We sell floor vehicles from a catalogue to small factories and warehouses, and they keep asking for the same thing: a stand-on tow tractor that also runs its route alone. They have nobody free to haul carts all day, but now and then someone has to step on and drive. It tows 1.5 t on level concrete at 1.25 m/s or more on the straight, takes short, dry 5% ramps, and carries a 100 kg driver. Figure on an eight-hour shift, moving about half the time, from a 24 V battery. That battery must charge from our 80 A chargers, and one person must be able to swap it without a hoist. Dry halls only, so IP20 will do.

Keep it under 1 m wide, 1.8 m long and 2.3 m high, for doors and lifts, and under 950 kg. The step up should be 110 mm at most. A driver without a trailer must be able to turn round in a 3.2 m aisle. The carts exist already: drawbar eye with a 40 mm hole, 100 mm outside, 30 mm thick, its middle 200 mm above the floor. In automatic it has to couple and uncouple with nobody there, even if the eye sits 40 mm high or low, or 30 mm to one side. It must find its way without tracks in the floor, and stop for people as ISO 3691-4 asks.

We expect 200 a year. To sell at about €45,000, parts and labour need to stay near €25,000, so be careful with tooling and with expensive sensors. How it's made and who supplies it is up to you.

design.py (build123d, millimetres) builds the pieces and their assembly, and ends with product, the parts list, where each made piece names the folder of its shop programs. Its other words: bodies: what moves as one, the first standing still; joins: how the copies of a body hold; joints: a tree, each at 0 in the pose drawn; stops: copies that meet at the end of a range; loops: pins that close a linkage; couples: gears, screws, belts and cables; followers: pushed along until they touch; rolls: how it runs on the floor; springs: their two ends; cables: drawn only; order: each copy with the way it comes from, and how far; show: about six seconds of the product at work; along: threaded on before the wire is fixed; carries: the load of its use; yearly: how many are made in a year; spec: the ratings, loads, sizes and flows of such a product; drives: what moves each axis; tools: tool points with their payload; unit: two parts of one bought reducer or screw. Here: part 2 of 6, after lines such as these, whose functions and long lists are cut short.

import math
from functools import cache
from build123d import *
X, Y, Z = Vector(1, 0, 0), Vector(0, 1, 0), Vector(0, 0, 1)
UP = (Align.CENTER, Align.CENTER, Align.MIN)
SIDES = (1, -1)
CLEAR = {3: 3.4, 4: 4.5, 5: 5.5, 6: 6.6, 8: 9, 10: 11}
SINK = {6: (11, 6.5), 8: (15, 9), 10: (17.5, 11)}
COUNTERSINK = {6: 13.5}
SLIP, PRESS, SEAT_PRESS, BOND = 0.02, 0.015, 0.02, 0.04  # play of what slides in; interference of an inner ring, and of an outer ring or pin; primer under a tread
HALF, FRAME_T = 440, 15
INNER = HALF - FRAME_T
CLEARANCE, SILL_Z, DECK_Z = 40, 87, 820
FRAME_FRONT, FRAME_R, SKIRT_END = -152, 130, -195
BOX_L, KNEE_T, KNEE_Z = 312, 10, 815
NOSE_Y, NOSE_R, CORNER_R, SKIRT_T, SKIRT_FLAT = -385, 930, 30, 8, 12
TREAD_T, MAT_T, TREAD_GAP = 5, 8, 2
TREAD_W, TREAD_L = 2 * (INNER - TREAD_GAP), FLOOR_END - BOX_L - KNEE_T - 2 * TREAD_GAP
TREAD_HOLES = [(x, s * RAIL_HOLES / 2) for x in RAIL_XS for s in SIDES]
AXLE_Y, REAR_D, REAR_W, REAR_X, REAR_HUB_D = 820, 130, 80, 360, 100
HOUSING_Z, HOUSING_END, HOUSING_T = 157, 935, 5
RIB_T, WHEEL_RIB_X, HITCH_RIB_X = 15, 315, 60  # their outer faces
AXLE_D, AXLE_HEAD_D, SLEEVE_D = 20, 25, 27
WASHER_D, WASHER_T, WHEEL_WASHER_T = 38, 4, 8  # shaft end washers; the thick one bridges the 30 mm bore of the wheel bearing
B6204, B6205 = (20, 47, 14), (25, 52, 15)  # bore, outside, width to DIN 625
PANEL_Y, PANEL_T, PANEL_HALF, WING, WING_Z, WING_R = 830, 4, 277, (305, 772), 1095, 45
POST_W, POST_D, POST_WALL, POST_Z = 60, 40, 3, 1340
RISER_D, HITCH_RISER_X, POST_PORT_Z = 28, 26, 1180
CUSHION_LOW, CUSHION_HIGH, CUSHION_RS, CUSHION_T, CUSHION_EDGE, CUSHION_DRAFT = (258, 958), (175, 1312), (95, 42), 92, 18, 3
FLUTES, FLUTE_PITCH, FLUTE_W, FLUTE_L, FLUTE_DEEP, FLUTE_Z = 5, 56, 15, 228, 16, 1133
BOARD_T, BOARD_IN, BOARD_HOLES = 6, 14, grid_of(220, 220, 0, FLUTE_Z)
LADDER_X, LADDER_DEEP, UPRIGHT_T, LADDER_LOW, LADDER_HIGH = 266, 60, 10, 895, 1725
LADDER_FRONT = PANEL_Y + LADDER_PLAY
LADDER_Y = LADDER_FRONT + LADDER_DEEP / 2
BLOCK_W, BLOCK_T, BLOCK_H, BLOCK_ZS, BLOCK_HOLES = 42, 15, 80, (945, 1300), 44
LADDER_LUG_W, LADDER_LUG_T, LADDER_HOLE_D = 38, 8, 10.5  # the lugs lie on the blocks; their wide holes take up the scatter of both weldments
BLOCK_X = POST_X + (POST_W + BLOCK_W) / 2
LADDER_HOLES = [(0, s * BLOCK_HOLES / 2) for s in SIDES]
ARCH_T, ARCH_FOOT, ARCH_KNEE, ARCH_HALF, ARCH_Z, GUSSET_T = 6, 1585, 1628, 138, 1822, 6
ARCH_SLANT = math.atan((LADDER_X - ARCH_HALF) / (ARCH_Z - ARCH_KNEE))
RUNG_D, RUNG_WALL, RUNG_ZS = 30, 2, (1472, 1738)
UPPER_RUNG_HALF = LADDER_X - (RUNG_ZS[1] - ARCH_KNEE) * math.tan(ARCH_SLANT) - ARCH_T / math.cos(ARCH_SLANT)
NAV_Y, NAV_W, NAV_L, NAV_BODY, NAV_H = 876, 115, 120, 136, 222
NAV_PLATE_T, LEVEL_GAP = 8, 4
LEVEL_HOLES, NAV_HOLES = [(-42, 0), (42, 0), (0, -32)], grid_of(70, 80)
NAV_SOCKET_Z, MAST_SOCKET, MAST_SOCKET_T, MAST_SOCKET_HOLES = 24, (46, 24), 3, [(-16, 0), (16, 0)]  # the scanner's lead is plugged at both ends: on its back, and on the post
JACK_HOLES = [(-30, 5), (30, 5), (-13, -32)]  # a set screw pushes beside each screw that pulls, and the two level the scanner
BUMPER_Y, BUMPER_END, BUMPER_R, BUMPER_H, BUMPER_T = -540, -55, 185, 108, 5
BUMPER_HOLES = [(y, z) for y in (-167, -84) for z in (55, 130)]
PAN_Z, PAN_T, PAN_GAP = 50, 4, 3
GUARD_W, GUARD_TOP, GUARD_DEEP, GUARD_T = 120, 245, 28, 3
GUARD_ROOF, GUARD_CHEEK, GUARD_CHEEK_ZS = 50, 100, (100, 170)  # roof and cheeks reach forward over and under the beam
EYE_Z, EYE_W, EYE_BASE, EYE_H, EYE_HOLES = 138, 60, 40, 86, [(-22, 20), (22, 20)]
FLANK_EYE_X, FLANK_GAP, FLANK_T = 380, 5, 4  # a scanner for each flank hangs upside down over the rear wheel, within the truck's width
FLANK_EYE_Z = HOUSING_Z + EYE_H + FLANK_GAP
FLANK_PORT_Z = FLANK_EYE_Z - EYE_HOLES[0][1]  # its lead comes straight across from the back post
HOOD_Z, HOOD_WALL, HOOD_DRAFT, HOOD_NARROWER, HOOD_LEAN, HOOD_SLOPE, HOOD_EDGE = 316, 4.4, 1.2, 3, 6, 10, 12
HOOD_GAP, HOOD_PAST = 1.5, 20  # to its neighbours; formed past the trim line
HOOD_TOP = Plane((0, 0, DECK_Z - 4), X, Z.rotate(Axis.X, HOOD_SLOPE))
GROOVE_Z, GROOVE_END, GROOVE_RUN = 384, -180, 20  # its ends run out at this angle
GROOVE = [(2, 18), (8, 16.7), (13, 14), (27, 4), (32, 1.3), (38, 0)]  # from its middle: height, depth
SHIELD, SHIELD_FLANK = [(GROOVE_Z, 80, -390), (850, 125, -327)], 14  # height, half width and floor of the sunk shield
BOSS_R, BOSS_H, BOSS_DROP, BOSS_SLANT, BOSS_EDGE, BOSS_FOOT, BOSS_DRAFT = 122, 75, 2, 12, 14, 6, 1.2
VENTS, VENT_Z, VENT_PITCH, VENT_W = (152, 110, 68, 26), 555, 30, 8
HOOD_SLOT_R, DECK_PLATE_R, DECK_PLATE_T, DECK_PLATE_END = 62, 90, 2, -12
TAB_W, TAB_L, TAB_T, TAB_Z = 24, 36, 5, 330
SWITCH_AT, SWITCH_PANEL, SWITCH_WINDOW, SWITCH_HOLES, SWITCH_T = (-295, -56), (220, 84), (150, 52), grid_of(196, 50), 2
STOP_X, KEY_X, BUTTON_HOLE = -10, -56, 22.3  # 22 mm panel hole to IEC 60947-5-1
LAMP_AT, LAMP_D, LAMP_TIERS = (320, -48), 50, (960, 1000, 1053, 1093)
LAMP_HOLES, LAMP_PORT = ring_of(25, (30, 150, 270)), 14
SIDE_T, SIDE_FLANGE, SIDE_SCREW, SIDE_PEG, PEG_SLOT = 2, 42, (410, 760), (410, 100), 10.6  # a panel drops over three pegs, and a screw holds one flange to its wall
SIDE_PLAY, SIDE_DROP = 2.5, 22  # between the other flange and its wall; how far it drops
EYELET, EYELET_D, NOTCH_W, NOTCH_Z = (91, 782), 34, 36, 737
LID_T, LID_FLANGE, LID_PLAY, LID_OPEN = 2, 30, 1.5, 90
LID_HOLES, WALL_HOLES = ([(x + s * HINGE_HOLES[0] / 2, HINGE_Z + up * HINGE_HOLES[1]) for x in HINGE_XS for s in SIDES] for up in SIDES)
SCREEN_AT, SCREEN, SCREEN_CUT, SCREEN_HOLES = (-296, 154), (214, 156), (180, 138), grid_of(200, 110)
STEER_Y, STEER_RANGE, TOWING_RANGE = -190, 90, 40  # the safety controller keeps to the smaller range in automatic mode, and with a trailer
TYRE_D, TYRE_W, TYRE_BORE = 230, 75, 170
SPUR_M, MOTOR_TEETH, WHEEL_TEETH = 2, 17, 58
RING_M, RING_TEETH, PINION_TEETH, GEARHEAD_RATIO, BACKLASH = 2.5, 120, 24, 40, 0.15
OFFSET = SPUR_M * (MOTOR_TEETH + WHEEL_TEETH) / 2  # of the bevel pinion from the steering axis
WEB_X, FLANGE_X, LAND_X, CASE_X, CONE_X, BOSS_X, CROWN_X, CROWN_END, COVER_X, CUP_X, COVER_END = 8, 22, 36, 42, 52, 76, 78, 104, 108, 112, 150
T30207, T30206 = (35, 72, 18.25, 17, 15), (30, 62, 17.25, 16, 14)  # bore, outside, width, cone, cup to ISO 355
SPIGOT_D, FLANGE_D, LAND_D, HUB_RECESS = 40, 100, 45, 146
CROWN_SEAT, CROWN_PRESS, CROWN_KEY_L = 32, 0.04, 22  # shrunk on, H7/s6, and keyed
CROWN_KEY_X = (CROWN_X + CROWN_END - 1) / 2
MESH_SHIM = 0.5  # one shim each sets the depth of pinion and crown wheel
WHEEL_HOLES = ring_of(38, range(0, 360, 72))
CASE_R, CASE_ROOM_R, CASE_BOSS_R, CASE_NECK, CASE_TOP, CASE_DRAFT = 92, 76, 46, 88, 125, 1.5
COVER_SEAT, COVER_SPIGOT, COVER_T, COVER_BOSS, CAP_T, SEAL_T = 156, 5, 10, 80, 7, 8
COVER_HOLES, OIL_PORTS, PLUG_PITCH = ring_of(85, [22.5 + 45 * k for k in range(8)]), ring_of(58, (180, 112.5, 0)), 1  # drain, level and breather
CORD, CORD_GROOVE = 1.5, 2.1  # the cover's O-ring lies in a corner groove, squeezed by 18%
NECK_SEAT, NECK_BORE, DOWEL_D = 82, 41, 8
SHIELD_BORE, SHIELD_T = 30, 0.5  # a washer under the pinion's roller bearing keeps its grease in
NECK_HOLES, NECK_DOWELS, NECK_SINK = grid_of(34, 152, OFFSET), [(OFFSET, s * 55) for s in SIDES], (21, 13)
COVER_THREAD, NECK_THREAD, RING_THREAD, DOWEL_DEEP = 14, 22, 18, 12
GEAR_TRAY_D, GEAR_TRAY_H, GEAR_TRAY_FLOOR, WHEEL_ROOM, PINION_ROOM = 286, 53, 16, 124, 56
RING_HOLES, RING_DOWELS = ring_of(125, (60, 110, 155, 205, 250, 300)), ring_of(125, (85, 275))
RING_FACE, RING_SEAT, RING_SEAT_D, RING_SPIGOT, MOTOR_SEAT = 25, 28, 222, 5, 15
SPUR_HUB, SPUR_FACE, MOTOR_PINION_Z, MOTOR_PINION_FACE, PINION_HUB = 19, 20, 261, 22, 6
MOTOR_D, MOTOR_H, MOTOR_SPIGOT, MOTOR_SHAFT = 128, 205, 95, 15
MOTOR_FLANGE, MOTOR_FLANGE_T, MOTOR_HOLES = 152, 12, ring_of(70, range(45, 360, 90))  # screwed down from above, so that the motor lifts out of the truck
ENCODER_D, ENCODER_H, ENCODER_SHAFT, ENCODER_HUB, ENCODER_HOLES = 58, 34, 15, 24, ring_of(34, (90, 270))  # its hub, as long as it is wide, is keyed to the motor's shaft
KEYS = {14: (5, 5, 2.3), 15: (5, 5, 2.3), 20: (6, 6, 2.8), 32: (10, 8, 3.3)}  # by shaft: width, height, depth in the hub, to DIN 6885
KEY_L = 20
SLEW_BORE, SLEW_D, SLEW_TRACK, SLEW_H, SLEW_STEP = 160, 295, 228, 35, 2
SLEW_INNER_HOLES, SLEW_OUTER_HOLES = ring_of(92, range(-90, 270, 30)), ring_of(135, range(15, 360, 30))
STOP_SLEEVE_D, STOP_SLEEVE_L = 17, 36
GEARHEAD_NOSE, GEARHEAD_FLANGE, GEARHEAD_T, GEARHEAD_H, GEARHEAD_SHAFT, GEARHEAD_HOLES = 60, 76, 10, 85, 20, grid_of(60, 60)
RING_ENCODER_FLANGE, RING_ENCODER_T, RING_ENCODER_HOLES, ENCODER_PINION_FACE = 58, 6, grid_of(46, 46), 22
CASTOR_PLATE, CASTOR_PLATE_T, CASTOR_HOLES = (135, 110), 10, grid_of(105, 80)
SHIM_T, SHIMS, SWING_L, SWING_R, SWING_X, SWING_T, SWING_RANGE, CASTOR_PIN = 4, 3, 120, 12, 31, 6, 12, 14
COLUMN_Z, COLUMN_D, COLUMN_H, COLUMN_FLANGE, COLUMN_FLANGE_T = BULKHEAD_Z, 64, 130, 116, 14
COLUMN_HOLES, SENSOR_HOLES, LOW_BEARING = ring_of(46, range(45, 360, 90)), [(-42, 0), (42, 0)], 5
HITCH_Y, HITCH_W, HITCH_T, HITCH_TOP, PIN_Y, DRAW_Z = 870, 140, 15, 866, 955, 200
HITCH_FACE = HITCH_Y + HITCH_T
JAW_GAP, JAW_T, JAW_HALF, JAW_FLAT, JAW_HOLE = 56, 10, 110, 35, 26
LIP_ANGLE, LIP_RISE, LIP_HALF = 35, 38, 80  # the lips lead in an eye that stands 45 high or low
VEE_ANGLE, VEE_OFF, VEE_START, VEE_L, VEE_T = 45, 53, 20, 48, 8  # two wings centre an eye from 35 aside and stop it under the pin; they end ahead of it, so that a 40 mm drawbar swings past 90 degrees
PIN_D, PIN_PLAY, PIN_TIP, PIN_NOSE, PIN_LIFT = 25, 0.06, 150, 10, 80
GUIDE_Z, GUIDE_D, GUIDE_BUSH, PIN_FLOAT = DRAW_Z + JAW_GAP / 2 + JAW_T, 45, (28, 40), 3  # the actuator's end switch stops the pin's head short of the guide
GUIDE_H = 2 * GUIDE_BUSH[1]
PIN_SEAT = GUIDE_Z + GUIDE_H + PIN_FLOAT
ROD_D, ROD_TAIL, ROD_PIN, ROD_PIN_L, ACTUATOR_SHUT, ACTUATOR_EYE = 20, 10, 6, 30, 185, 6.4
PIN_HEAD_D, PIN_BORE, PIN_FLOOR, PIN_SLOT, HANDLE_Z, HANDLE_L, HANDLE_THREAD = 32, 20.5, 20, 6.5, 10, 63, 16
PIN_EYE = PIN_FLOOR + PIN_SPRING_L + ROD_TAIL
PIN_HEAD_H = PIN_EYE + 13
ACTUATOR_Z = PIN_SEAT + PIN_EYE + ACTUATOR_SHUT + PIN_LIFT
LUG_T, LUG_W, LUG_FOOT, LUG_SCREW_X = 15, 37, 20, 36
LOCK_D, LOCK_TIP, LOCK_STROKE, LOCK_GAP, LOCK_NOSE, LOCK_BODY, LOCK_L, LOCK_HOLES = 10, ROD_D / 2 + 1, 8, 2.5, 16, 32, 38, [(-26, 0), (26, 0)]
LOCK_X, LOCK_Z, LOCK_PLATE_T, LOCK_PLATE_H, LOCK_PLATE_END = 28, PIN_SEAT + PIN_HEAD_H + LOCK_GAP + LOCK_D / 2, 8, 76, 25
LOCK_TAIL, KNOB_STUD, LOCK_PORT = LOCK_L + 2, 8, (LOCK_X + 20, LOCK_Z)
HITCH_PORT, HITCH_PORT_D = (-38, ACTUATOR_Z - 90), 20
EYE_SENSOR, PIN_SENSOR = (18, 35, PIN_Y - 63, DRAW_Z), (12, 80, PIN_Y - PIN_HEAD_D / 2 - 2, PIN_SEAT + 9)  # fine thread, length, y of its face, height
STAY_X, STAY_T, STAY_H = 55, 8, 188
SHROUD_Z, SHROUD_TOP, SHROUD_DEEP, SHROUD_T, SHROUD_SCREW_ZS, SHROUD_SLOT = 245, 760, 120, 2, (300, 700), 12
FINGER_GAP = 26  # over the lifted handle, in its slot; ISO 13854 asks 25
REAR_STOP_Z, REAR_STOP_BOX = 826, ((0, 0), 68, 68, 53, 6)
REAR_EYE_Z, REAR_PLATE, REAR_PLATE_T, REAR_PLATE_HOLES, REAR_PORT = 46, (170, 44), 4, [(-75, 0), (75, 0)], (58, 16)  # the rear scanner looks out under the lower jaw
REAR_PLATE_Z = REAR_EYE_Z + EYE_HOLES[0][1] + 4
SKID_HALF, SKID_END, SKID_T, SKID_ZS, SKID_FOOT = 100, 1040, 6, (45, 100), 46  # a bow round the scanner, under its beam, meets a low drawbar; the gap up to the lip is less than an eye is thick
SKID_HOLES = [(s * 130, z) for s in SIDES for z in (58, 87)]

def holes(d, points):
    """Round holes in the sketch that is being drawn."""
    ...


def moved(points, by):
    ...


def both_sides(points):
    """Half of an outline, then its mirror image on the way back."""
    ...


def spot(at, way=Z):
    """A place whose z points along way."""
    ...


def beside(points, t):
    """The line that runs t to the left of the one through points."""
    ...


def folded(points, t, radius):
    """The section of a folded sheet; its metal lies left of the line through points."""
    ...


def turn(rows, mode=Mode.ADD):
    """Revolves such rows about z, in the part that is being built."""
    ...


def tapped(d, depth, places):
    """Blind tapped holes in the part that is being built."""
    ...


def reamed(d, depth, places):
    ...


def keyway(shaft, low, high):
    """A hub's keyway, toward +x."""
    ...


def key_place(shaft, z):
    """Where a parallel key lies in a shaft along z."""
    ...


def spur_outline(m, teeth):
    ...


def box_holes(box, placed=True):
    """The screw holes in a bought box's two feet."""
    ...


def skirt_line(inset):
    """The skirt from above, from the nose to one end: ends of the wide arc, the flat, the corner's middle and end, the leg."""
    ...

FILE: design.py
def make_back_post():
    with BuildPart() as post:
        with BuildSketch():
            RectangleRounded(POST_W, POST_D, 2 * POST_WALL)
            RectangleRounded(POST_W - 2 * POST_WALL, POST_D - 2 * POST_WALL, POST_WALL, mode=Mode.SUBTRACT)
        extrude(amount=POST_Z - HOUSING_Z)
        with Locations(spot((0, 0, POST_PORT_Z - HOUSING_Z), Y)):
            Cylinder(HITCH_PORT_D / 2, POST_D, align=UP, mode=Mode.SUBTRACT)
        with Locations(spot((0, 0, FLANK_PORT_Z - HOUSING_Z), X)):  # for the flank scanner's lead; drilled through, so that both posts are alike
            Cylinder(HITCH_PORT_D / 2, 2 * POST_W, mode=Mode.SUBTRACT)
        with Locations(*[spot((x, 0, POST_PORT_Z - HOUSING_Z + z), Y) for x, z in MAST_SOCKET_HOLES]):
            Cylinder(2, POST_D, align=UP, mode=Mode.SUBTRACT)
    return post.part


def make_ladder_block():
    with BuildPart() as block:
        with BuildSketch(Plane.XZ):
            Rectangle(BLOCK_W, BLOCK_H)
            holes(8, LADDER_HOLES)
        extrude(amount=BLOCK_T / 2, both=True)
    return block.part


# ---------------------------------------------------------------- hitch


def make_hitch_plate():
    with BuildPart() as plate:
        with BuildSketch(Plane.XZ):
            Polygon(*both_sides([(JAW_HALF + 6, HOUSING_Z), (JAW_HALF + 6, SHROUD_Z - 1), (HITCH_W / 2, SHROUD_Z - 1), (HITCH_W / 2, HITCH_TOP)]), align=None)
            holes(HITCH_PORT_D, [HITCH_PORT, LOCK_PORT, (0, REAR_STOP_Z)])
            holes(8, both_sides([(LUG_SCREW_X, ACTUATOR_Z)]))
            holes(REAR_STOP_BOX[4], moved(box_holes(REAR_STOP_BOX), (0, REAR_STOP_Z)))
            for d, _, _, z in (EYE_SENSOR, PIN_SENSOR):
                holes(d, [(0, z)])
        extrude(amount=-HITCH_T)
        tapped(6, 12, [spot((s * HITCH_W / 2, HITCH_T / 2, z), X * s) for s in SIDES for z in SHROUD_SCREW_ZS])
    return plate.part


def make_hitch_stay():
    with BuildPart() as stay:
        with BuildSketch(Plane.YZ):
            Rectangle(HITCH_Y - PANEL_Y, STAY_H, align=Align.MIN)
        extrude(amount=STAY_T / 2, both=True)
    return stay.part


def make_hitch_jaw():
    """The upper one, about the pin; the lower one is turned over."""
    lip = Vector(1, 0).rotate(Axis.Z, LIP_ANGLE) * (LIP_RISE / math.sin(math.radians(LIP_ANGLE)))
    with BuildPart() as jaw:
        extrude(Plane.YZ * folded([(HITCH_FACE - PIN_Y, 0), (JAW_FLAT, 0), Vector(JAW_FLAT, 0) + lip], JAW_T, JAW_T), amount=JAW_HALF, both=True)
        with BuildSketch(Plane((0, JAW_FLAT, 0), X, Z.rotate(Axis.X, LIP_ANGLE))):
            Polygon((JAW_HALF, lip.length / 2), (JAW_HALF, lip.length), (LIP_HALF, lip.length), align=None)
            mirror(about=Plane.YZ)
        extrude(amount=JAW_T, dir=Z.rotate(Axis.X, LIP_ANGLE), mode=Mode.SUBTRACT)
        Cylinder(JAW_HOLE / 2, JAW_T, align=UP, mode=Mode.SUBTRACT)
    return jaw.part


def make_hitch_wing():
    with BuildPart() as wing:
        with BuildSketch():
            Rectangle(VEE_L, JAW_GAP, align=(Align.MIN, Align.CENTER))
        extrude(amount=VEE_T)
    return wing.part


def wing_place(side):
    """At the wing's inner end, on the face that the eye slides along."""
    along = Vector(side * math.cos(math.radians(VEE_ANGLE)), math.sin(math.radians(VEE_ANGLE)))
    out = along.cross(Z) * side
    nearest = Vector(0, PIN_Y, DRAW_Z) + out * VEE_OFF
    return Plane(nearest + along * ((side * VEE_START - nearest.X) / along.X), along, out).location


def guide_rows(bore):
    return [(bore, 0), (GUIDE_D, 0, 1), (GUIDE_D, GUIDE_H, 1), (bore, GUIDE_H, (GUIDE_BUSH[0] + 1 - bore) / 2)]


def make_pin_guide():
    """Bored H7 for its wrapped bushes, in line with both jaws, once these and the wings are welded."""
    with BuildPart() as guide:
        turn(guide_rows(GUIDE_BUSH[0]))
    return guide.part


TOW_PIN = [(0, PIN_TIP - PIN_SEAT), (PIN_NOSE, PIN_TIP - PIN_SEAT), (PIN_D - PIN_PLAY, PIN_TIP - PIN_SEAT + PIN_NOSE), (PIN_D - PIN_PLAY, 0), (PIN_HEAD_D, 0), (PIN_HEAD_D, PIN_HEAD_H, 1),
           (PIN_BORE, PIN_HEAD_H, 0.5), (PIN_BORE, PIN_FLOOR), (0, PIN_FLOOR)]
SLOT_TOP = PIN_EYE + (ROD_PIN - PIN_SLOT) / 2  # the slot's upper end hangs on the cross pin
SLOT_L = PIN_LIFT + PIN_SLOT - ROD_PIN


def make_tow_pin():
    with BuildPart() as pin:
        turn(TOW_PIN)
        with BuildSketch(Plane.YZ):
            with Locations((0, SLOT_TOP - SLOT_L / 2)):
                SlotCenterToCenter(SLOT_L, PIN_SLOT, rotation=90)
        extrude(amount=PIN_HEAD_D, both=True, mode=Mode.SUBTRACT)
        tapped(8, HANDLE_THREAD, [spot((0, PIN_HEAD_D / 2, HANDLE_Z), Y)])
    return pin.part


def make_actuator_lug():
    """A fork for the actuator's eye, about its bolt."""
    root = HITCH_FACE - PIN_Y
    with BuildPart() as lug:
        with BuildSketch() as outline:
            Polygon(*both_sides([(LUG_SCREW_X + 12, root), (LUG_SCREW_X + 12, root + LUG_FOOT), (LUG_W / 2, root + LUG_FOOT), (LUG_W / 2, 12)]), align=None)
            fillet([v for v in outline.vertices().group_by(Axis.Y)[1] if abs(v.X) < LUG_W], 6)
            with Locations((0, -ROD_D / 2 - 4)):
                RectangleRounded(ROD_D + 1, 3 * ROD_D, 3, align=(Align.CENTER, Align.MIN), mode=Mode.SUBTRACT)
        extrude(amount=LUG_T / 2, both=True)
        with Locations(spot((0, 0, 0), X)):
            Cylinder(ACTUATOR_EYE / 2, 2 * LUG_W, mode=Mode.SUBTRACT)
        with Locations(*[spot((s * LUG_SCREW_X, root, 0), Y) for s in SIDES]):
            Cylinder(CLEAR[8] / 2, LUG_FOOT, align=UP, mode=Mode.SUBTRACT)
    return lug.part


def make_lock_plate():
    """About the lock's bolt; its edge toward -y is welded to the hitch plate."""
    with BuildPart() as plate:
        with BuildSketch() as outline:
            with Locations((0, LOCK_PLATE_END)):
                Rectangle(LOCK_PLATE_H, PIN_Y - HITCH_FACE + LOCK_PLATE_END, align=(Align.CENTER, Align.MAX))
            fillet(outline.vertices().group_by(Axis.Y)[-1], 10)
            holes(LOCK_NOSE + 0.5, [(0, 0)])
            holes(5, LOCK_HOLES)
        extrude(amount=-LOCK_PLATE_T)
    return plate.part


def make_rear_skid():
    line = both_sides([(-SKID_HALF - SKID_FOOT, HOUSING_END), (SKID_T - SKID_HALF, HOUSING_END), (SKID_T - SKID_HALF, SKID_END - SKID_T)])
    with BuildPart() as skid:
        extrude(Plane.XY.offset(SKID_ZS[0]) * folded(line, SKID_T, SKID_T + 2), amount=SKID_ZS[1] - SKID_ZS[0], dir=Z)
        with Locations(*[spot((x, HOUSING_END, z), Y) for x, z in SKID_HOLES]):
            Cylinder(CLEAR[8] / 2, SKID_T, align=UP, mode=Mode.SUBTRACT)
    return skid.part


def make_rear_scanner_plate():
    with BuildPart() as plate:
        with BuildSketch():
            RectangleRounded(*REAR_PLATE, 5)
            holes(CLEAR[5], REAR_PLATE_HOLES)
            with Locations((0, REAR_EYE_Z + EYE_HOLES[0][1] - REAR_PLATE_Z)):
                Circle(HITCH_PORT_D / 2, mode=Mode.SUBTRACT)
            holes(CLEAR[4], moved(EYE_HOLES, (0, REAR_EYE_Z - REAR_PLATE_Z)))
        extrude(amount=REAR_PLATE_T)
    return plate.part


def make_flank_bracket():
    """The flank scanner's back lies on x = 0, under a roof; the lower edge is welded to the axle housing."""
    top = FLANK_EYE_Z + FLANK_GAP - HOUSING_Z
    with BuildPart() as bracket:
        extrude(Plane.XZ * folded([(0, 0), (0, top), (EYE_W, top)], FLANK_T, FLANK_T), amount=EYE_W / 2, both=True)
        fillet(bracket.edges().filter_by(Axis.Z).group_by(Axis.X)[-1], 6)
        for d, y in [(HITCH_PORT_D, 0), *[(CLEAR[4], x) for x, _ in EYE_HOLES]]:
            with Locations(spot((0, y, FLANK_PORT_Z - HOUSING_Z), X)):
                Cylinder(d / 2, 4 * FLANK_T, mode=Mode.SUBTRACT)
    return bracket.part


def hooded_plate(width, height, deep, t):
    """An upright plate just ahead of y = 0 with two cheeks and a roof folded toward -y."""
    relief = 2 * t + 1
    with BuildPart() as sheet:
        extrude(folded(both_sides([(width / 2, -deep), (width / 2, 0)]), t, t), amount=height - relief, dir=Z)
        extrude(Plane.YZ * folded([(0, 0), (0, height), (-deep, height)], t, t), amount=width / 2 - relief, both=True)
    return sheet.part


def make_hitch_shroud():
    with BuildPart() as shroud:
        add(hooded_plate(HITCH_W + 2 * SHROUD_T, SHROUD_TOP - SHROUD_Z, SHROUD_DEEP, SHROUD_T))
        with Locations((0, -SHROUD_DEEP, 0)):  # its roof ends at the hitch plate
            Box(HITCH_W - 2, 2 * HITCH_T + 2, SHROUD_TOP, align=UP, mode=Mode.SUBTRACT)
        with Locations(*[spot((0, HITCH_T / 2 - SHROUD_DEEP, z - SHROUD_Z), X) for z in SHROUD_SCREW_ZS]):
            Cylinder(CLEAR[6] / 2, 2 * HITCH_W, mode=Mode.SUBTRACT)
        with BuildSketch(Plane.XZ):  # for the pin's handle
            with Locations((0, PIN_SEAT + HANDLE_Z + (PIN_LIFT + FINGER_GAP - PIN_FLOAT) / 2 - SHROUD_Z)):
                SlotCenterToCenter(PIN_LIFT + FINGER_GAP + PIN_FLOAT, SHROUD_SLOT, rotation=90)
        extrude(amount=SHROUD_T, mode=Mode.SUBTRACT)
        with Locations(spot((0, PIN_Y - HITCH_Y - SHROUD_DEEP, LOCK_Z - SHROUD_Z), X)):  # for the lock's knob
            Cylinder(LOCK_D / 2 + 3, HITCH_W, align=UP, mode=Mode.SUBTRACT)
    return shroud.part


# ---------------------------------------------------------------- bumper, covers, platform


def make_bumper_band():
    line = both_sides([(HALF + BUMPER_T, BUMPER_END), (HALF + BUMPER_T, BUMPER_Y)])[::-1]
    with BuildPart() as band:
        extrude(Plane.XY.offset(CLEARANCE) * folded(line, BUMPER_T, BUMPER_R - BUMPER_T), amount=BUMPER_H, dir=Z)
        with BuildSketch(Plane.YZ):
            with Locations(*BUMPER_HOLES):
                Circle(CLEAR[8] / 2)
        extrude(amount=2 * HALF, both=True, mode=Mode.SUBTRACT)
    return band.part


def make_bumper_pan():
    corner = skirt_line(-PAN_GAP)[1].Y - 10
    with BuildPart() as pan:
        with BuildSketch() as outline:
            Polygon(*both_sides([(HALF, BUMPER_Y + BUMPER_T), (HALF, corner)]), align=None)
            fillet(outline.vertices().group_by(Axis.Y)[0], BUMPER_R - BUMPER_T)
            holes(2 * (NOSE_R + PAN_GAP), [(0, NOSE_Y + NOSE_R)])
            Rectangle(2 * (HALF - PAN_GAP), -2 * BUMPER_Y, mode=Mode.INTERSECT)  # the band's legs stay unwelded, and spring over the chassis
        extrude(amount=PAN_T)
    return pan.part


def make_scanner_guard():
    with BuildPart() as guard:
        add(hooded_plate(GUARD_W, GUARD_TOP - PAN_Z - PAN_T, GUARD_DEEP, GUARD_T))
        extrude(guard.faces().filter_by(Axis.Y).group_by(Axis.Y)[0].sort_by(Axis.Z)[-1], amount=GUARD_ROOF - GUARD_DEEP)
        with BuildSketch(*[Plane.YZ.offset(s * (GUARD_W - GUARD_T) / 2) for s in SIDES]) as cheek:
            with Locations((-GUARD_DEEP, GUARD_CHEEK_ZS[0] - PAN_Z - PAN_T)):
                Rectangle(GUARD_CHEEK - GUARD_DEEP, GUARD_CHEEK_ZS[1] - GUARD_CHEEK_ZS[0], align=(Align.MAX, Align.MIN))
            chamfer(cheek.vertices().group_by(Axis.X)[0].sort_by(Axis.Y)[-1], 25)
        extrude(amount=GUARD_T / 2, both=True)
        with Locations(*[spot((x, 0, z + EYE_Z - PAN_Z - PAN_T), Y) for x, z in EYE_HOLES]):
            Cylinder(CLEAR[4] / 2, 4 * GUARD_T, mode=Mode.SUBTRACT)
    return guard.part


def make_side_panel():
    """The two are alike: the far one is turned about."""
    x = HALF - SIDE_FLANGE
    with BuildPart() as panel:
        extrude(Plane.XY.offset(SILL_Z) * folded([(x, -BOX_L / 2), (HALF, -BOX_L / 2), (HALF, BOX_L / 2 - SIDE_PLAY), (x, BOX_L / 2 - SIDE_PLAY)], SIDE_T, SIDE_T), amount=DECK_Z - LID_T - SILL_Z, dir=Z)
        with BuildSketch(Plane.YZ.offset(HALF)):
            with Locations((EYELET[0] - BOX_L / 2, EYELET[1])):
                Circle(EYELET_D / 2)
            with Locations((0, DECK_Z)):  # the charger's plug goes in here
                SlotOverall(2 * (DECK_Z - NOTCH_Z), NOTCH_W, rotation=90)
        extrude(amount=-SIDE_T, mode=Mode.SUBTRACT)
        with BuildSketch(Plane.XZ):
            SlotCenterPoint((SIDE_PEG[0], SILL_Z), (SIDE_PEG[0], SIDE_PEG[1] + 1), PEG_SLOT)
        extrude(amount=BOX_L, both=True, mode=Mode.SUBTRACT)
        with Locations(spot((SIDE_SCREW[0], -BOX_L / 2, SIDE_SCREW[1]), Y)):
            Cylinder(CLEAR[6] / 2, 4 * SIDE_T, mode=Mode.SUBTRACT)
        with BuildSketch(Plane.XZ):  # the free flange hooks over its upper peg
            with Locations((SIDE_SCREW[0], SIDE_SCREW[1] - SIDE_DROP / 2)):
                SlotCenterToCenter(SIDE_DROP + 2, PEG_SLOT, rotation=90)
            SlotCenterPoint((x, SIDE_SCREW[1] - SIDE_DROP), (SIDE_SCREW[0] - 2, SIDE_SCREW[1] - SIDE_DROP), PEG_SLOT + 2)
        extrude(amount=-BOX_L, mode=Mode.SUBTRACT)
    return panel.part


def make_battery_lid():
    rear, low = BOX_L + KNEE_T + LID_T, DECK_Z - LID_FLANGE
    with BuildPart() as lid:
        extrude(Plane.YZ * folded([(rear, low), (rear, DECK_Z), (LID_PLAY, DECK_Z), (LID_PLAY, low)], LID_T, LID_T), amount=HALF, both=True)
        with BuildSketch(Plane.XY.offset(DECK_Z)):
            with Locations(*[(s * HALF, 0) for s in SIDES]):  # clears the side panels' flanges
                Rectangle(2 * SIDE_FLANGE + 4, 14)
            with Locations(SCREEN_AT):
                RectangleRounded(*SCREEN_CUT, 3)
                with Locations(*SCREEN_HOLES):
                    Circle(CLEAR[4] / 2)
        extrude(amount=-LID_FLANGE, mode=Mode.SUBTRACT)
        with Locations(*[spot((x, rear, z), Y) for x, z in LID_HOLES]):
            Cylinder(CLEAR[5] / 2, 4 * LID_T, mode=Mode.SUBTRACT)
    return lid.part


def make_tread_plate():
    with BuildPart() as plate:
        with BuildSketch():
            RectangleRounded(TREAD_W, TREAD_L, 8)
        extrude(amount=-TREAD_T)
        with Locations(*TREAD_HOLES):
            CounterSinkHole(CLEAR[6] / 2, COUNTERSINK[6] / 2, counter_sink_angle=90)
    return plate.part


def make_floor_mat():
    with BuildPart() as mat:
        with BuildSketch():
            RectangleRounded(TREAD_W, TREAD_L, 8)
        extrude(amount=MAT_T)
    return mat.part


def cushion_outline(inset):
    corners = both_sides([CUSHION_LOW, CUSHION_HIGH])
    with BuildSketch() as outline:
        Polygon(*beside([corners[-1], *corners, corners[0]], inset)[1:-1], align=None)
        fillet(outline.vertices().group_by(Axis.Y)[0], CUSHION_RS[0] - inset)
        fillet(outline.vertices().group_by(Axis.Y)[-1], CUSHION_RS[1] - inset)
    return outline.sketch


def make_cushion():
    taper = math.tan(math.radians(CUSHION_DRAFT))
    with BuildPart() as flute:
        for depth in (-1, FLUTE_DEEP):
            with BuildSketch(Plane.XZ.offset(CUSHION_T - depth)):
                SlotCenterToCenter(FLUTE_L - FLUTE_W, FLUTE_W - 2 * depth * taper, rotation=90)
        loft(ruled=True)
    with BuildPart() as cushion:
        loft([Plane.XZ.offset(y) * cushion_outline(y * taper) for y in (0, CUSHION_T)], ruled=True)
        fillet(cushion.faces().sort_by(Axis.Y)[0].edges(), CUSHION_EDGE)
        with Locations(*[((k - (FLUTES - 1) / 2) * FLUTE_PITCH, 0, FLUTE_Z) for k in range(FLUTES)]):
            add(flute.part, mode=Mode.SUBTRACT)
    return cushion.part


def make_cushion_board():
    with BuildPart() as board:
        with BuildSketch(Plane.XZ):
            add(cushion_outline(BOARD_IN))
            holes(6, BOARD_HOLES)
        extrude(amount=BOARD_T, dir=-Y)
    return board.part


def hood_plan(inset):
    """The nose from above: a wide arc, two corners, and sides with draft."""
    corner_x, draft = HALF - CORNER_R - HOOD_NARROWER, math.radians(HOOD_DRAFT)
    sweep = math.asin(corner_x / (NOSE_R - CORNER_R))
    centre = Vector(corner_x, NOSE_Y + NOSE_R - (NOSE_R - CORNER_R) * math.cos(sweep))
    a, b, c = (centre + Vector(math.sin(t), -math.cos(t)) * (CORNER_R - inset) for t in (sweep, (sweep + math.pi / 2) / 2, math.pi / 2 - draft))
    d = c + Vector(math.tan(draft), 1) * (HOOD_PAST - c.Y)
    far = lambda p: (-p.X, p.Y)
    with BuildSketch() as plan:
        with BuildLine():
            ThreePointArc(far(a), (0, NOSE_Y + inset), a)
            ThreePointArc(a, b, c)
            Polyline(c, d, far(d), far(c))
            ThreePointArc(far(c), far(b), far(a))
        make_face()
    return plan.sketch


def u_shape(r, back, flare=0):
    """A half round about the tiller column, running back to y = back."""
    way = Vector(math.sin(math.radians(flare)), math.cos(math.radians(flare)))
    a = Vector(r * way.Y, STEER_Y - r * way.X)
    b = a + way * ((back - a.Y) / way.Y)
    with BuildSketch() as u:
        with BuildLine():
            ThreePointArc((-a.X, a.Y), (0, STEER_Y - r), a)
            Polyline(a, b, (-b.X, b.Y), (-a.X, a.Y))
        make_face()
    return u.sketch


@cache
def hood_body(wall):
    """The hood as a solid: its outside for wall = 0, the forming plug for its wall thickness."""
    slant = math.radians(BOSS_SLANT)
    profile = beside([(GROOVE_Z - z, deep) for z, deep in GROOVE[::-1]] + [(GROOVE_Z + z, deep) for z, deep in GROOVE], wall)
    low, high = profile[0].X, profile[-1].X
    plans = [Pos(0, 0, p.X) * hood_plan(p.Y) for p in (Vector(low, wall), *profile[1:-1], Vector(high, wall))]
    with BuildPart() as filler:  # the groove runs out on the sides
        extrude(plans[0], amount=high - low, dir=Z)
        with BuildSketch():
            edge, end = HALF - HOOD_NARROWER - wall, GROOVE_END + wall * math.tan(math.radians(GROOVE_RUN / 2))
            run = 24 / math.tan(math.radians(GROOVE_RUN))
            Polygon(*both_sides([(edge - 24, end - run), (edge + 24, end + run), (edge + 24, 100)]), align=None)
        extrude(amount=DECK_Z, mode=Mode.INTERSECT)
    with BuildPart() as shield:
        for z, half, y in SHIELD:
            with BuildSketch(Plane.XY.offset(z)):
                edge = half + wall * math.tan(math.radians(SHIELD_FLANK / 2))
                Polygon(*both_sides([(edge + 30 / math.tan(math.radians(SHIELD_FLANK)), y + wall - 30), (edge, y + wall)]), align=None)
        loft(ruled=True)
    with BuildPart() as boss:  # round the tiller column
        loft([Pos(0, 0, DECK_Z - h) * u_shape(BOSS_R + h * math.tan(slant) - wall / math.cos(slant), HOOD_PAST, HOOD_DRAFT) for h in (BOSS_H, 0)], ruled=True)
        split(bisect_by=Plane((0, 0, DECK_Z - BOSS_DROP - wall), X, Z.rotate(Axis.X, BOSS_DRAFT)), keep=Keep.BOTTOM)
        fillet([e for e in boss.faces().sort_by(Axis.Z)[-1].edges() if e.center().Y < 0], BOSS_EDGE - wall)
    with BuildPart() as band:
        for k in range(0, len(plans), 3):  # a rounded edge of the groove, then the flank or floor after it
            loft(plans[k : k + 3])
            if plans[k + 3 :]:
                loft(plans[k + 2 : k + 4], ruled=True)
        add(filler.part)
    with BuildPart() as body:
        extrude(plans[-1], amount=DECK_Z + HOOD_PAST - high, dir=Z.rotate(Axis.X, -HOOD_LEAN))
        split(bisect_by=Plane.XZ.offset(-HOOD_PAST), keep=Keep.TOP)
        add(shield.part, mode=Mode.SUBTRACT)
        split(bisect_by=HOOD_TOP.offset(-wall), keep=Keep.BOTTOM)
        fillet([e for e in body.faces().sort_by(Axis.Z)[-1].edges() if e.center().Y < 0], HOOD_EDGE - wall)
        add(boss.part)
        fillet([e for e in body.edges(Select.NEW) if e.center().Y < 0], BOSS_FOOT + wall)
        add(band.part)
        extrude(plans[0], amount=low - HOOD_Z + 2 * HOOD_PAST, dir=-Z)
    return body.part


def hood_vents():
    with BuildSketch() as vents:
        for k, length in enumerate(VENTS):
            with Locations((0, VENT_Z - k * VENT_PITCH)):
                SlotOverall(length, VENT_W)
    return vents.sketch


def hood_openings():
    with BuildSketch() as openings:
        add(u_shape(HOOD_SLOT_R, HOOD_PAST))
        with Locations(SWITCH_AT):
            RectangleRounded(*SWITCH_WINDOW, 10)
    return openings.sketch


def frame_relief():
    with BuildSketch() as relief:
        with Locations((FRAME_FRONT - HOOD_GAP, DECK_Z + HOOD_GAP)):
            Rectangle(HOOD_PAST - FRAME_FRONT, DECK_Z - HOOD_Z + HOOD_PAST, align=(Align.MIN, Align.MAX))
        fillet(relief.vertices().group_by(Axis.Y)[-1].sort_by(Axis.X)[0], FRAME_R + HOOD_GAP)
    return relief.sketch


def on_hood(x, y):
    """A place on the hood's sloping top."""
    return HOOD_TOP.location * Pos(x, y / math.cos(math.radians(HOOD_SLOPE)))


def tab_place(side):
    """On the inside of the hood's flank, ahead of the side frame."""
    way = Vector(side * math.sin(math.radians(HOOD_DRAFT)), math.cos(math.radians(HOOD_DRAFT)))
    out = way.cross(Z) * side
    end = hood_plan(HOOD_WALL).vertices().sort_by(Axis.X)[-1]
    at = Vector(side * end.X, end.Y, TAB_Z) + way * ((FRAME_FRONT - TAB_T * abs(way.X) - end.Y) / way.Y - TAB_L / 2)
    return Plane(at, way.cross(out), out).location


TAB_PLACES = [tab_place(s) for s in SIDES]
SWITCH_PLACE, LAMP_PLACE = on_hood(*SWITCH_AT), on_hood(*LAMP_AT)
HOOD_HOLES = [*[(CLEAR[4], SWITCH_PLACE * Pos(p)) for p in SWITCH_HOLES], (LAMP_PORT, LAMP_PLACE), *[(CLEAR[4], LAMP_PLACE * Pos(p)) for p in LAMP_HOLES]]


def make_hood():
    with BuildPart() as hood:
        add(hood_body(0))
        add(hood_body(HOOD_WALL), mode=Mode.SUBTRACT)
        split(bisect_by=Plane.XY.offset(HOOD_Z), keep=Keep.TOP)
        split(bisect_by=Plane.XZ.offset(HOOD_GAP), keep=Keep.TOP)
        extrude(Plane.XZ.offset(-NOSE_Y) * hood_vents(), amount=60, dir=Y, mode=Mode.SUBTRACT)
        extrude(Plane.XY.offset(DECK_Z) * hood_openings(), amount=40, dir=-Z, mode=Mode.SUBTRACT)
        for side in SIDES:  # let in round the side frames
            extrude(Plane.YZ.offset(side * (INNER - HOOD_GAP)) * frame_relief(), amount=2 * FRAME_T, dir=X * side, mode=Mode.SUBTRACT)
        add([place * Solid.make_cylinder(d / 2, 3 * HOOD_WALL, Plane.XY.offset(-2 * HOOD_WALL)) for d, place in HOOD_HOLES], mode=Mode.SUBTRACT)
    return hood.part


def make_deck_plate():
    with BuildPart() as plate:
        with BuildSketch():
            add(Pos(0, -STEER_Y) * u_shape(DECK_PLATE_R, DECK_PLATE_END))
            holes(COLUMN_D + 1.5, [(0, 0)])
            holes(CLEAR[8], COLUMN_HOLES)
        extrude(amount=DECK_PLATE_T, dir=Z)
    return plate.part


def make_switch_panel():
    with BuildPart() as panel:
        with BuildSketch():
            RectangleRounded(*SWITCH_PANEL, 12)
            holes(BUTTON_HOLE, [(STOP_X, 0), (KEY_X, 0)])
            holes(CLEAR[4], SWITCH_HOLES)
        extrude(amount=SWITCH_T)
    return panel.part


# ---------------------------------------------------------------- ladder


def make_ladder_upright():
    with BuildPart() as upright:
        with BuildSketch(Plane.YZ) as outline:
            with Locations((LADDER_FRONT, LADDER_LOW)):
                Rectangle(LADDER_DEEP, LADDER_HIGH - LADDER_LOW, align=Align.MIN)
            fillet(outline.vertices(), 3)
        extrude(amount=UPRIGHT_T / 2, both=True)
    return upright.part


def make_ladder_lug():
    """About its screws; its edge toward +x is welded to an upright."""
    with BuildPart() as lug:
        with BuildSketch(Plane.XZ):
            with Locations((LADDER_X - BLOCK_X, 0)):
                Rectangle(LADDER_LUG_W, BLOCK_H, align=(Align.MAX, Align.CENTER))
            holes(LADDER_HOLE_D, LADDER_HOLES)
        extrude(amount=-LADDER_LUG_T)
    return lug.part


def make_ladder_arch():
    with BuildPart() as arch:
        extrude(Plane.XZ * folded(both_sides([(LADDER_X, ARCH_FOOT), (LADDER_X, ARCH_KNEE), (ARCH_HALF, ARCH_Z)]), ARCH_T, 8), amount=LADDER_DEEP / 2, both=True)
        with BuildSketch(Plane.XY.offset(ARCH_Z)):
            with Locations((0, NAV_Y - LADDER_Y)):
                with Locations(*LEVEL_HOLES):
                    Circle(CLEAR[6] / 2)
                with Locations(*JACK_HOLES):
                    Circle(3)
        extrude(amount=-ARCH_T, mode=Mode.SUBTRACT)
    return arch.part


def make_ladder_gusset():
    on_arch = lambda z: (LADDER_X - (z - ARCH_KNEE) * math.tan(ARCH_SLANT), z)
    with BuildPart() as gusset:
        with BuildSketch(Plane.XZ):
            Polygon((LADDER_X, ARCH_KNEE + 10), (LADDER_X, LADDER_HIGH), on_arch(LADDER_HIGH), on_arch(ARCH_KNEE + 10), align=None)
        extrude(amount=GUSSET_T / 2, both=True)
    return gusset.part


def rung(half, mitre):
    with BuildPart() as tube:
        with BuildSketch(Plane.YZ):
            Circle(RUNG_D / 2)
            Circle(RUNG_D / 2 - RUNG_WALL, mode=Mode.SUBTRACT)
        extrude(amount=half + RUNG_D, both=True)
        for side in SIDES:
            split(bisect_by=Plane((side * half, 0, 0), z_dir=(side * math.cos(mitre), 0, math.sin(mitre))), keep=Keep.BOTTOM)
    return tube.part


def make_lower_rung():
    return rung(LADDER_X, 0)


def make_upper_rung():
    return rung(UPPER_RUNG_HALF, ARCH_SLANT)


def make_scanner_plate():
    with BuildPart() as plate:
        with BuildSketch():
            add(nav_plan())
            offset(amount=-2)
            holes(6, LEVEL_HOLES)
        extrude(amount=NAV_PLATE_T)
        with Locations(*[spot((x, y, 0), -Z) for x, y in NAV_HOLES]):
            CounterSinkHole(CLEAR[6] / 2, COUNTERSINK[6] / 2, counter_sink_angle=90)
    return plate.part

# ---------------------------------------------------------------- rear wheels and castors

SEAT_6204, SEAT_6205, SEAT_30206, SEAT_30207 = (size[1] - SEAT_PRESS for size in (B6204, B6205, T30206, T30207))  # housing bores, N7
NECK_FIT = B6204[1] + SLIP  # H7: the pinion slides in with both its bearings, and the gear tray holds them down
REAR_HUB = [(SEAT_6204, -REAR_W / 2, 0.5), (REAR_HUB_D - BOND, -REAR_W / 2), (REAR_HUB_D - BOND, REAR_W / 2, 1), (SEAT_6204, REAR_W / 2, 0.5),
            (SEAT_6204, REAR_W / 2 - B6204[2]), (B6204[1] - 6, REAR_W / 2 - B6204[2]), (B6204[1] - 6, B6204[2] - REAR_W / 2), (SEAT_6204, B6204[2] - REAR_W / 2)]
AXLE_TAIL = WHEEL_RIB_X - RIB_T + 2 - REAR_X
REAR_AXLE = [(0, AXLE_TAIL), (AXLE_D - SLIP, AXLE_TAIL, 1), (AXLE_D - SLIP, REAR_W / 2), (AXLE_HEAD_D - 0.1, REAR_W / 2), (AXLE_HEAD_D - 0.1, HALF - REAR_X, 1), (0, HALF - REAR_X)]
END_THREAD = 18  # depth of the M8 in a shaft's end


def make_rear_hub():
    with BuildPart() as hub:
        turn(REAR_HUB)
    return hub.part


def make_rear_axle():
    with BuildPart() as axle:
        turn(REAR_AXLE)
        tapped(8, END_THREAD, [spot((0, 0, AXLE_TAIL), -Z), spot((0, 0, HALF - REAR_X))])  # the outer one takes a puller
    return axle.part


def sleeve_rows(bore, outside, length):
    return [(bore, 0), (outside, 0, 0.3), (outside, length, 0.3), (bore, length)]


HUB_SLEEVE = sleeve_rows(AXLE_D + 0.25, SLEEVE_D, REAR_W - 2 * B6204[2])
AXLE_COLLAR = sleeve_rows(AXLE_D + 0.25, SLEEVE_D, REAR_X - REAR_W / 2 - WHEEL_RIB_X)
PINION_SLEEVE = sleeve_rows(B6204[0] + 0.25, SLEEVE_D, CASE_TOP - NECK_SEAT - 2 * B6204[2])
OUTER_PINION_SLEEVE = sleeve_rows(NECK_BORE, B6204[1] - 0.2, CASE_TOP - NECK_SEAT - 2 * B6204[2])
SETTING_SLEEVE = sleeve_rows(T30206[0] + 0.2, 38, CUP_X + T30206[2] - T30206[3] - CROWN_END)
STOP_SLEEVE = sleeve_rows(10.5, STOP_SLEEVE_D, STOP_SLEEVE_L)


def make_sleeve(rows):
    with BuildPart() as sleeve:
        turn(rows)
    return sleeve.part


def make_end_washer(t):
    with BuildPart() as washer:
        with BuildSketch():
            Circle(WASHER_D / 2)
            holes(CLEAR[8], [(0, 0)])
        extrude(amount=t)
    return washer.part


def make_castor_shim():
    with BuildPart() as shim:
        with BuildSketch():
            RectangleRounded(*CASTOR_PLATE, 8)
            holes(CLEAR[8], CASTOR_HOLES)
        extrude(amount=SHIM_T)
    return shim.part


# ---------------------------------------------------------------- drive unit


def case_outline(r, neck, top):
    with BuildSketch() as outline:
        Circle(r)
        Rectangle(2 * neck, top, align=(Align.CENTER, Align.MIN))
        fillet([v for v in outline.vertices() if 0 < v.Y < top - 1], 20)
    return outline.sketch


CASE_TAPER = math.tan(math.radians(CASE_DRAFT))
CASE_BORES = [(SEAT_30207, CASE_X, 0.5), (2 * CASE_R, CASE_X), (2 * CASE_R, COVER_X), (COVER_SEAT + 2 * CORD_GROOVE, COVER_X), (COVER_SEAT, COVER_X - CORD_GROOVE), (COVER_SEAT, COVER_X - COVER_SPIGOT - 1),
              (2 * CASE_ROOM_R - 4, COVER_X - COVER_SPIGOT - 1), (2 * CASE_ROOM_R - 4, BOSS_X + 4), (T30207[1] - 10, BOSS_X + 4), (T30207[1] - 10, CONE_X + T30207[2]), (SEAT_30207, CONE_X + T30207[2])]


def case_block(stock):
    """The outside of the gear case as cast, about the wheel's axis x, with stock on its three machined faces."""
    with BuildPart() as block:
        insets = {x: (COVER_X - x) * CASE_TAPER for x in (CASE_X - stock, COVER_X + stock)}
        loft([Plane.YZ.offset(x) * case_outline(CASE_R - inset, CASE_NECK - inset, CASE_TOP + 4 - inset) for x, inset in insets.items()], ruled=True)
    return block.part


def case_room(stock):
    """The cored room of the bevel gears."""
    with BuildPart() as room:
        turn([(2 * CASE_BOSS_R, CONE_X), (2 * (CASE_ROOM_R - (COVER_X - CONE_X) * CASE_TAPER), CONE_X), (2 * (CASE_ROOM_R + stock * CASE_TAPER), COVER_X + stock), (0, COVER_X + stock), (0, BOSS_X),
              (2 * (CASE_BOSS_R - (BOSS_X - CONE_X) * CASE_TAPER), BOSS_X)])
        fillet([e for e in room.edges().filter_by(GeomType.CIRCLE) if e.center().Z < COVER_X - 1], 3)
    return Rot(0, 90, 0) * room.part


def make_gear_case():
    with BuildPart() as bores:
        turn([(0, CASE_X), CASE_BORES[0][:2], *CASE_BORES[:2:-1], (0, COVER_X)])
    with BuildPart() as case:
        add(case_block(0))
        add([case_room(0), Rot(0, 90, 0) * bores.part], mode=Mode.SUBTRACT)
        split(bisect_by=Plane.XY.offset(CASE_TOP), keep=Keep.BOTTOM)
        for d, floor in ((NECK_FIT, NECK_SEAT - SHIELD_T), (NECK_BORE, CASE_ROOM_R - 8)):
            with Locations((OFFSET, 0, floor)):
                Cylinder(d / 2, CASE_TOP, align=UP, mode=Mode.SUBTRACT)
        for d, place in ((SEAT_30207, spot((CASE_X, 0, 0), -X)), (NECK_FIT, spot((OFFSET, 0, CASE_TOP)))):  # lead-ins
            with Locations(place):
                Cone(d / 2 - 0.5, d / 2 + 0.5, 1, align=(Align.CENTER, Align.CENTER, Align.MAX), mode=Mode.SUBTRACT)
        tapped(6, COVER_THREAD, [spot((COVER_X, y, z), X) for y, z in COVER_HOLES])
        tapped(10, NECK_THREAD, [spot((x, y, CASE_TOP)) for x, y in NECK_HOLES])
        reamed(DOWEL_D - SEAT_PRESS, DOWEL_DEEP, [spot((x, y, CASE_TOP)) for x, y in NECK_DOWELS])
    return case.part


CASE_COVER = [(T30206[1] - 8, COVER_X - COVER_SPIGOT), (COVER_SEAT - 0.08, COVER_X - COVER_SPIGOT, 1), (COVER_SEAT - 0.08, COVER_X), (2 * CASE_R, COVER_X), (2 * CASE_R, COVER_X + COVER_T, 1),
              (COVER_BOSS, COVER_X + COVER_T), (COVER_BOSS, COVER_END, 2), (SEAT_30206, COVER_END, 1), (SEAT_30206, CUP_X), (T30206[1] - 8, CUP_X)]


def make_case_cover():
    with BuildPart() as cover:
        turn(CASE_COVER)
        with BuildSketch():
            with Locations(*COVER_HOLES):
                Circle(CLEAR[6] / 2)
            with Locations(*OIL_PORTS):
                Circle(5)
        extrude(amount=COVER_END, mode=Mode.SUBTRACT)
    return cover.part


SHAFT_END = CUP_X + T30206[2] - 1
WHEEL_SHAFT = [(0, WEB_X), (SPIGOT_D - 0.04, WEB_X, 1), (SPIGOT_D - 0.04, FLANGE_X), (FLANGE_D, FLANGE_X), (FLANGE_D, LAND_X, 1), (LAND_D, LAND_X), (LAND_D, CONE_X - MESH_SHIM, 1),
               (T30207[0] + PRESS, CONE_X - MESH_SHIM), (T30207[0] + PRESS, CROWN_X, 0.5), (CROWN_SEAT + CROWN_PRESS, CROWN_X), (CROWN_SEAT + CROWN_PRESS, CROWN_END - 1), (T30206[0] + PRESS, CROWN_END - 1),
               (T30206[0] + PRESS, SHAFT_END, 1), (0, SHAFT_END)]


def make_key(shaft, length=KEY_L):
    width, height, _ = KEYS[shaft]
    with BuildPart() as key:
        with BuildSketch():
            SlotOverall(length, width)
        extrude(amount=height)
    return key.part


def make_wheel_shaft():
    with BuildPart() as shaft:
        turn(WHEEL_SHAFT)
        with Locations(*WHEEL_HOLES):
            Cylinder(5, 2 * CONE_X, mode=Mode.SUBTRACT)
        add(key_place(CROWN_SEAT, CROWN_KEY_X) * make_key(CROWN_SEAT, CROWN_KEY_L), mode=Mode.SUBTRACT)
        tapped(8, END_THREAD, [spot((0, 0, SHAFT_END))])
    return shaft.part


DRIVE_HUB = [(HUB_RECESS, -TYRE_W / 2, 1), (TYRE_BORE - BOND, -TYRE_W / 2), (TYRE_BORE - BOND, TYRE_W / 2, 1), (HUB_RECESS, TYRE_W / 2, 1), (HUB_RECESS, FLANGE_X), (SPIGOT_D, FLANGE_X, 1), (SPIGOT_D, WEB_X), (HUB_RECESS, WEB_X)]


def make_drive_hub():
    with BuildPart() as hub:
        turn(DRIVE_HUB)
        with Locations(*WHEEL_HOLES):
            Cylinder(CLEAR[10] / 2, TYRE_W, mode=Mode.SUBTRACT)
    return hub.part


GEAR_TRAY = [(0, 0), (GEAR_TRAY_D, 0, 3), (GEAR_TRAY_D, GEAR_TRAY_H, 0.5), (0, GEAR_TRAY_H)]


def make_gear_tray():
    with BuildPart() as tray:
        turn(GEAR_TRAY)
        with BuildSketch(Plane.XY.offset(GEAR_TRAY_FLOOR)):
            Circle(PINION_ROOM / 2)
            with Locations((OFFSET, 0)):
                Circle(WHEEL_ROOM / 2)
        extrude(amount=GEAR_TRAY_H, mode=Mode.SUBTRACT)
        with Locations((0, 0, GEAR_TRAY_FLOOR)):
            with Locations((OFFSET, 0)):
                Hole(NECK_BORE / 2)
            with Locations(*NECK_DOWELS):
                Hole((DOWEL_D + SLIP) / 2)
        with Locations(*[(x, y, GEAR_TRAY_H) for x, y in NECK_HOLES]):
            CounterBoreHole(CLEAR[10] / 2, NECK_SINK[0] / 2, NECK_SINK[1])
        tapped(8, RING_THREAD, [spot((x, y, GEAR_TRAY_H)) for x, y in RING_HOLES])
        reamed(DOWEL_D - SEAT_PRESS, DOWEL_DEEP, [spot((x, y, GEAR_TRAY_H)) for x, y in RING_DOWELS])
    return tray.part


def tip_d(m, teeth):
    return m * (teeth + 2)


STEERING_RING = [(MOTOR_SPIGOT, 0), (tip_d(RING_M, RING_TEETH), 0), (tip_d(RING_M, RING_TEETH), RING_FACE), (RING_SEAT_D, RING_FACE), (RING_SEAT_D, RING_SEAT), (SLEW_BORE - 0.04, RING_SEAT),
                 (SLEW_BORE - 0.04, RING_SEAT + RING_SPIGOT, 1), (MOTOR_FLANGE + 1, RING_SEAT + RING_SPIGOT), (MOTOR_FLANGE + 1, MOTOR_SEAT), (MOTOR_SPIGOT, MOTOR_SEAT, 0.5)]
MOTOR_PINION = [(MOTOR_SHAFT, 0, 0.3), (tip_d(SPUR_M, MOTOR_TEETH), 0), (tip_d(SPUR_M, MOTOR_TEETH), MOTOR_PINION_FACE), (MOTOR_SHAFT, MOTOR_PINION_FACE, 0.3)]
SPUR_WHEEL = [(B6204[0], 0, 0.5), (SLEEVE_D + 1, 0), (SLEEVE_D + 1, 3), (NECK_BORE - 3, 8), (NECK_BORE - 3, SPUR_HUB), (tip_d(SPUR_M, WHEEL_TEETH), SPUR_HUB), (tip_d(SPUR_M, WHEEL_TEETH), SPUR_HUB + SPUR_FACE), (B6204[0], SPUR_HUB + SPUR_FACE, 0.5)]
STEERING_PINION = [(GEARHEAD_SHAFT, 0, 0.5), (tip_d(RING_M, PINION_TEETH), 0), (tip_d(RING_M, PINION_TEETH), RING_FACE), (40, RING_FACE), (40, RING_FACE + PINION_HUB, 0.5), (GEARHEAD_SHAFT, RING_FACE + PINION_HUB, 0.5)]
ENCODER_PINION = [(ENCODER_SHAFT, 0, 0.3), (tip_d(RING_M, PINION_TEETH), 0), (tip_d(RING_M, PINION_TEETH), ENCODER_PINION_FACE), (ENCODER_SHAFT, ENCODER_PINION_FACE, 0.3)]


def cut_teeth(m, teeth, low, high):
    """Cuts spur teeth into the blank that is being built."""
    gaps = Face(Wire.make_circle(tip_d(m, teeth) / 2 + 2), [spur_outline(m, teeth).outer_wire()])
    add(Solid.extrude(Pos(0, 0, low - 1) * gaps, Z * (high - low + 2)), mode=Mode.SUBTRACT)


def make_steering_ring():
    """Ring gear, lid of the spur stage, and seat of motor and slewing bearing."""
    with BuildPart() as ring:
        turn(STEERING_RING)
        with Locations((0, 0, RING_FACE)):
            with Locations(*RING_HOLES):
                CounterBoreHole(CLEAR[8] / 2, SINK[8][0] / 2, SINK[8][1])
            with Locations(*RING_DOWELS):
                Hole((DOWEL_D + SLIP) / 2)
            with Locations(*SLEW_INNER_HOLES):
                Hole(5)
        with Locations(*[(x, y, MOTOR_SEAT) for x, y in MOTOR_HOLES]):
            Hole(3)
        cut_teeth(RING_M, RING_TEETH, 0, RING_FACE)
    return ring.part


def make_motor_pinion():
    with BuildPart() as pinion:
        turn(MOTOR_PINION)
        keyway(MOTOR_SHAFT, 0, MOTOR_PINION_FACE)
        cut_teeth(SPUR_M, MOTOR_TEETH, 0, MOTOR_PINION_FACE)
    return pinion.part


def make_spur_wheel():
    with BuildPart() as wheel:
        turn(SPUR_WHEEL)
        keyway(B6204[0], 0, SPUR_HUB + SPUR_FACE)
        cut_teeth(SPUR_M, WHEEL_TEETH, SPUR_HUB, SPUR_HUB + SPUR_FACE)
    return wheel.part


def make_steering_pinion():
    with BuildPart() as pinion:
        turn(STEERING_PINION)
        keyway(GEARHEAD_SHAFT, 0, RING_FACE + PINION_HUB)
        cut_teeth(RING_M, PINION_TEETH, 0, RING_FACE)
    return pinion.part


def make_encoder_pinion():
    with BuildPart() as pinion:
        turn(ENCODER_PINION)
        keyway(ENCODER_SHAFT, 0, ENCODER_PINION_FACE)
        cut_teeth(RING_M, PINION_TEETH, 0, ENCODER_PINION_FACE)
    return pinion.part
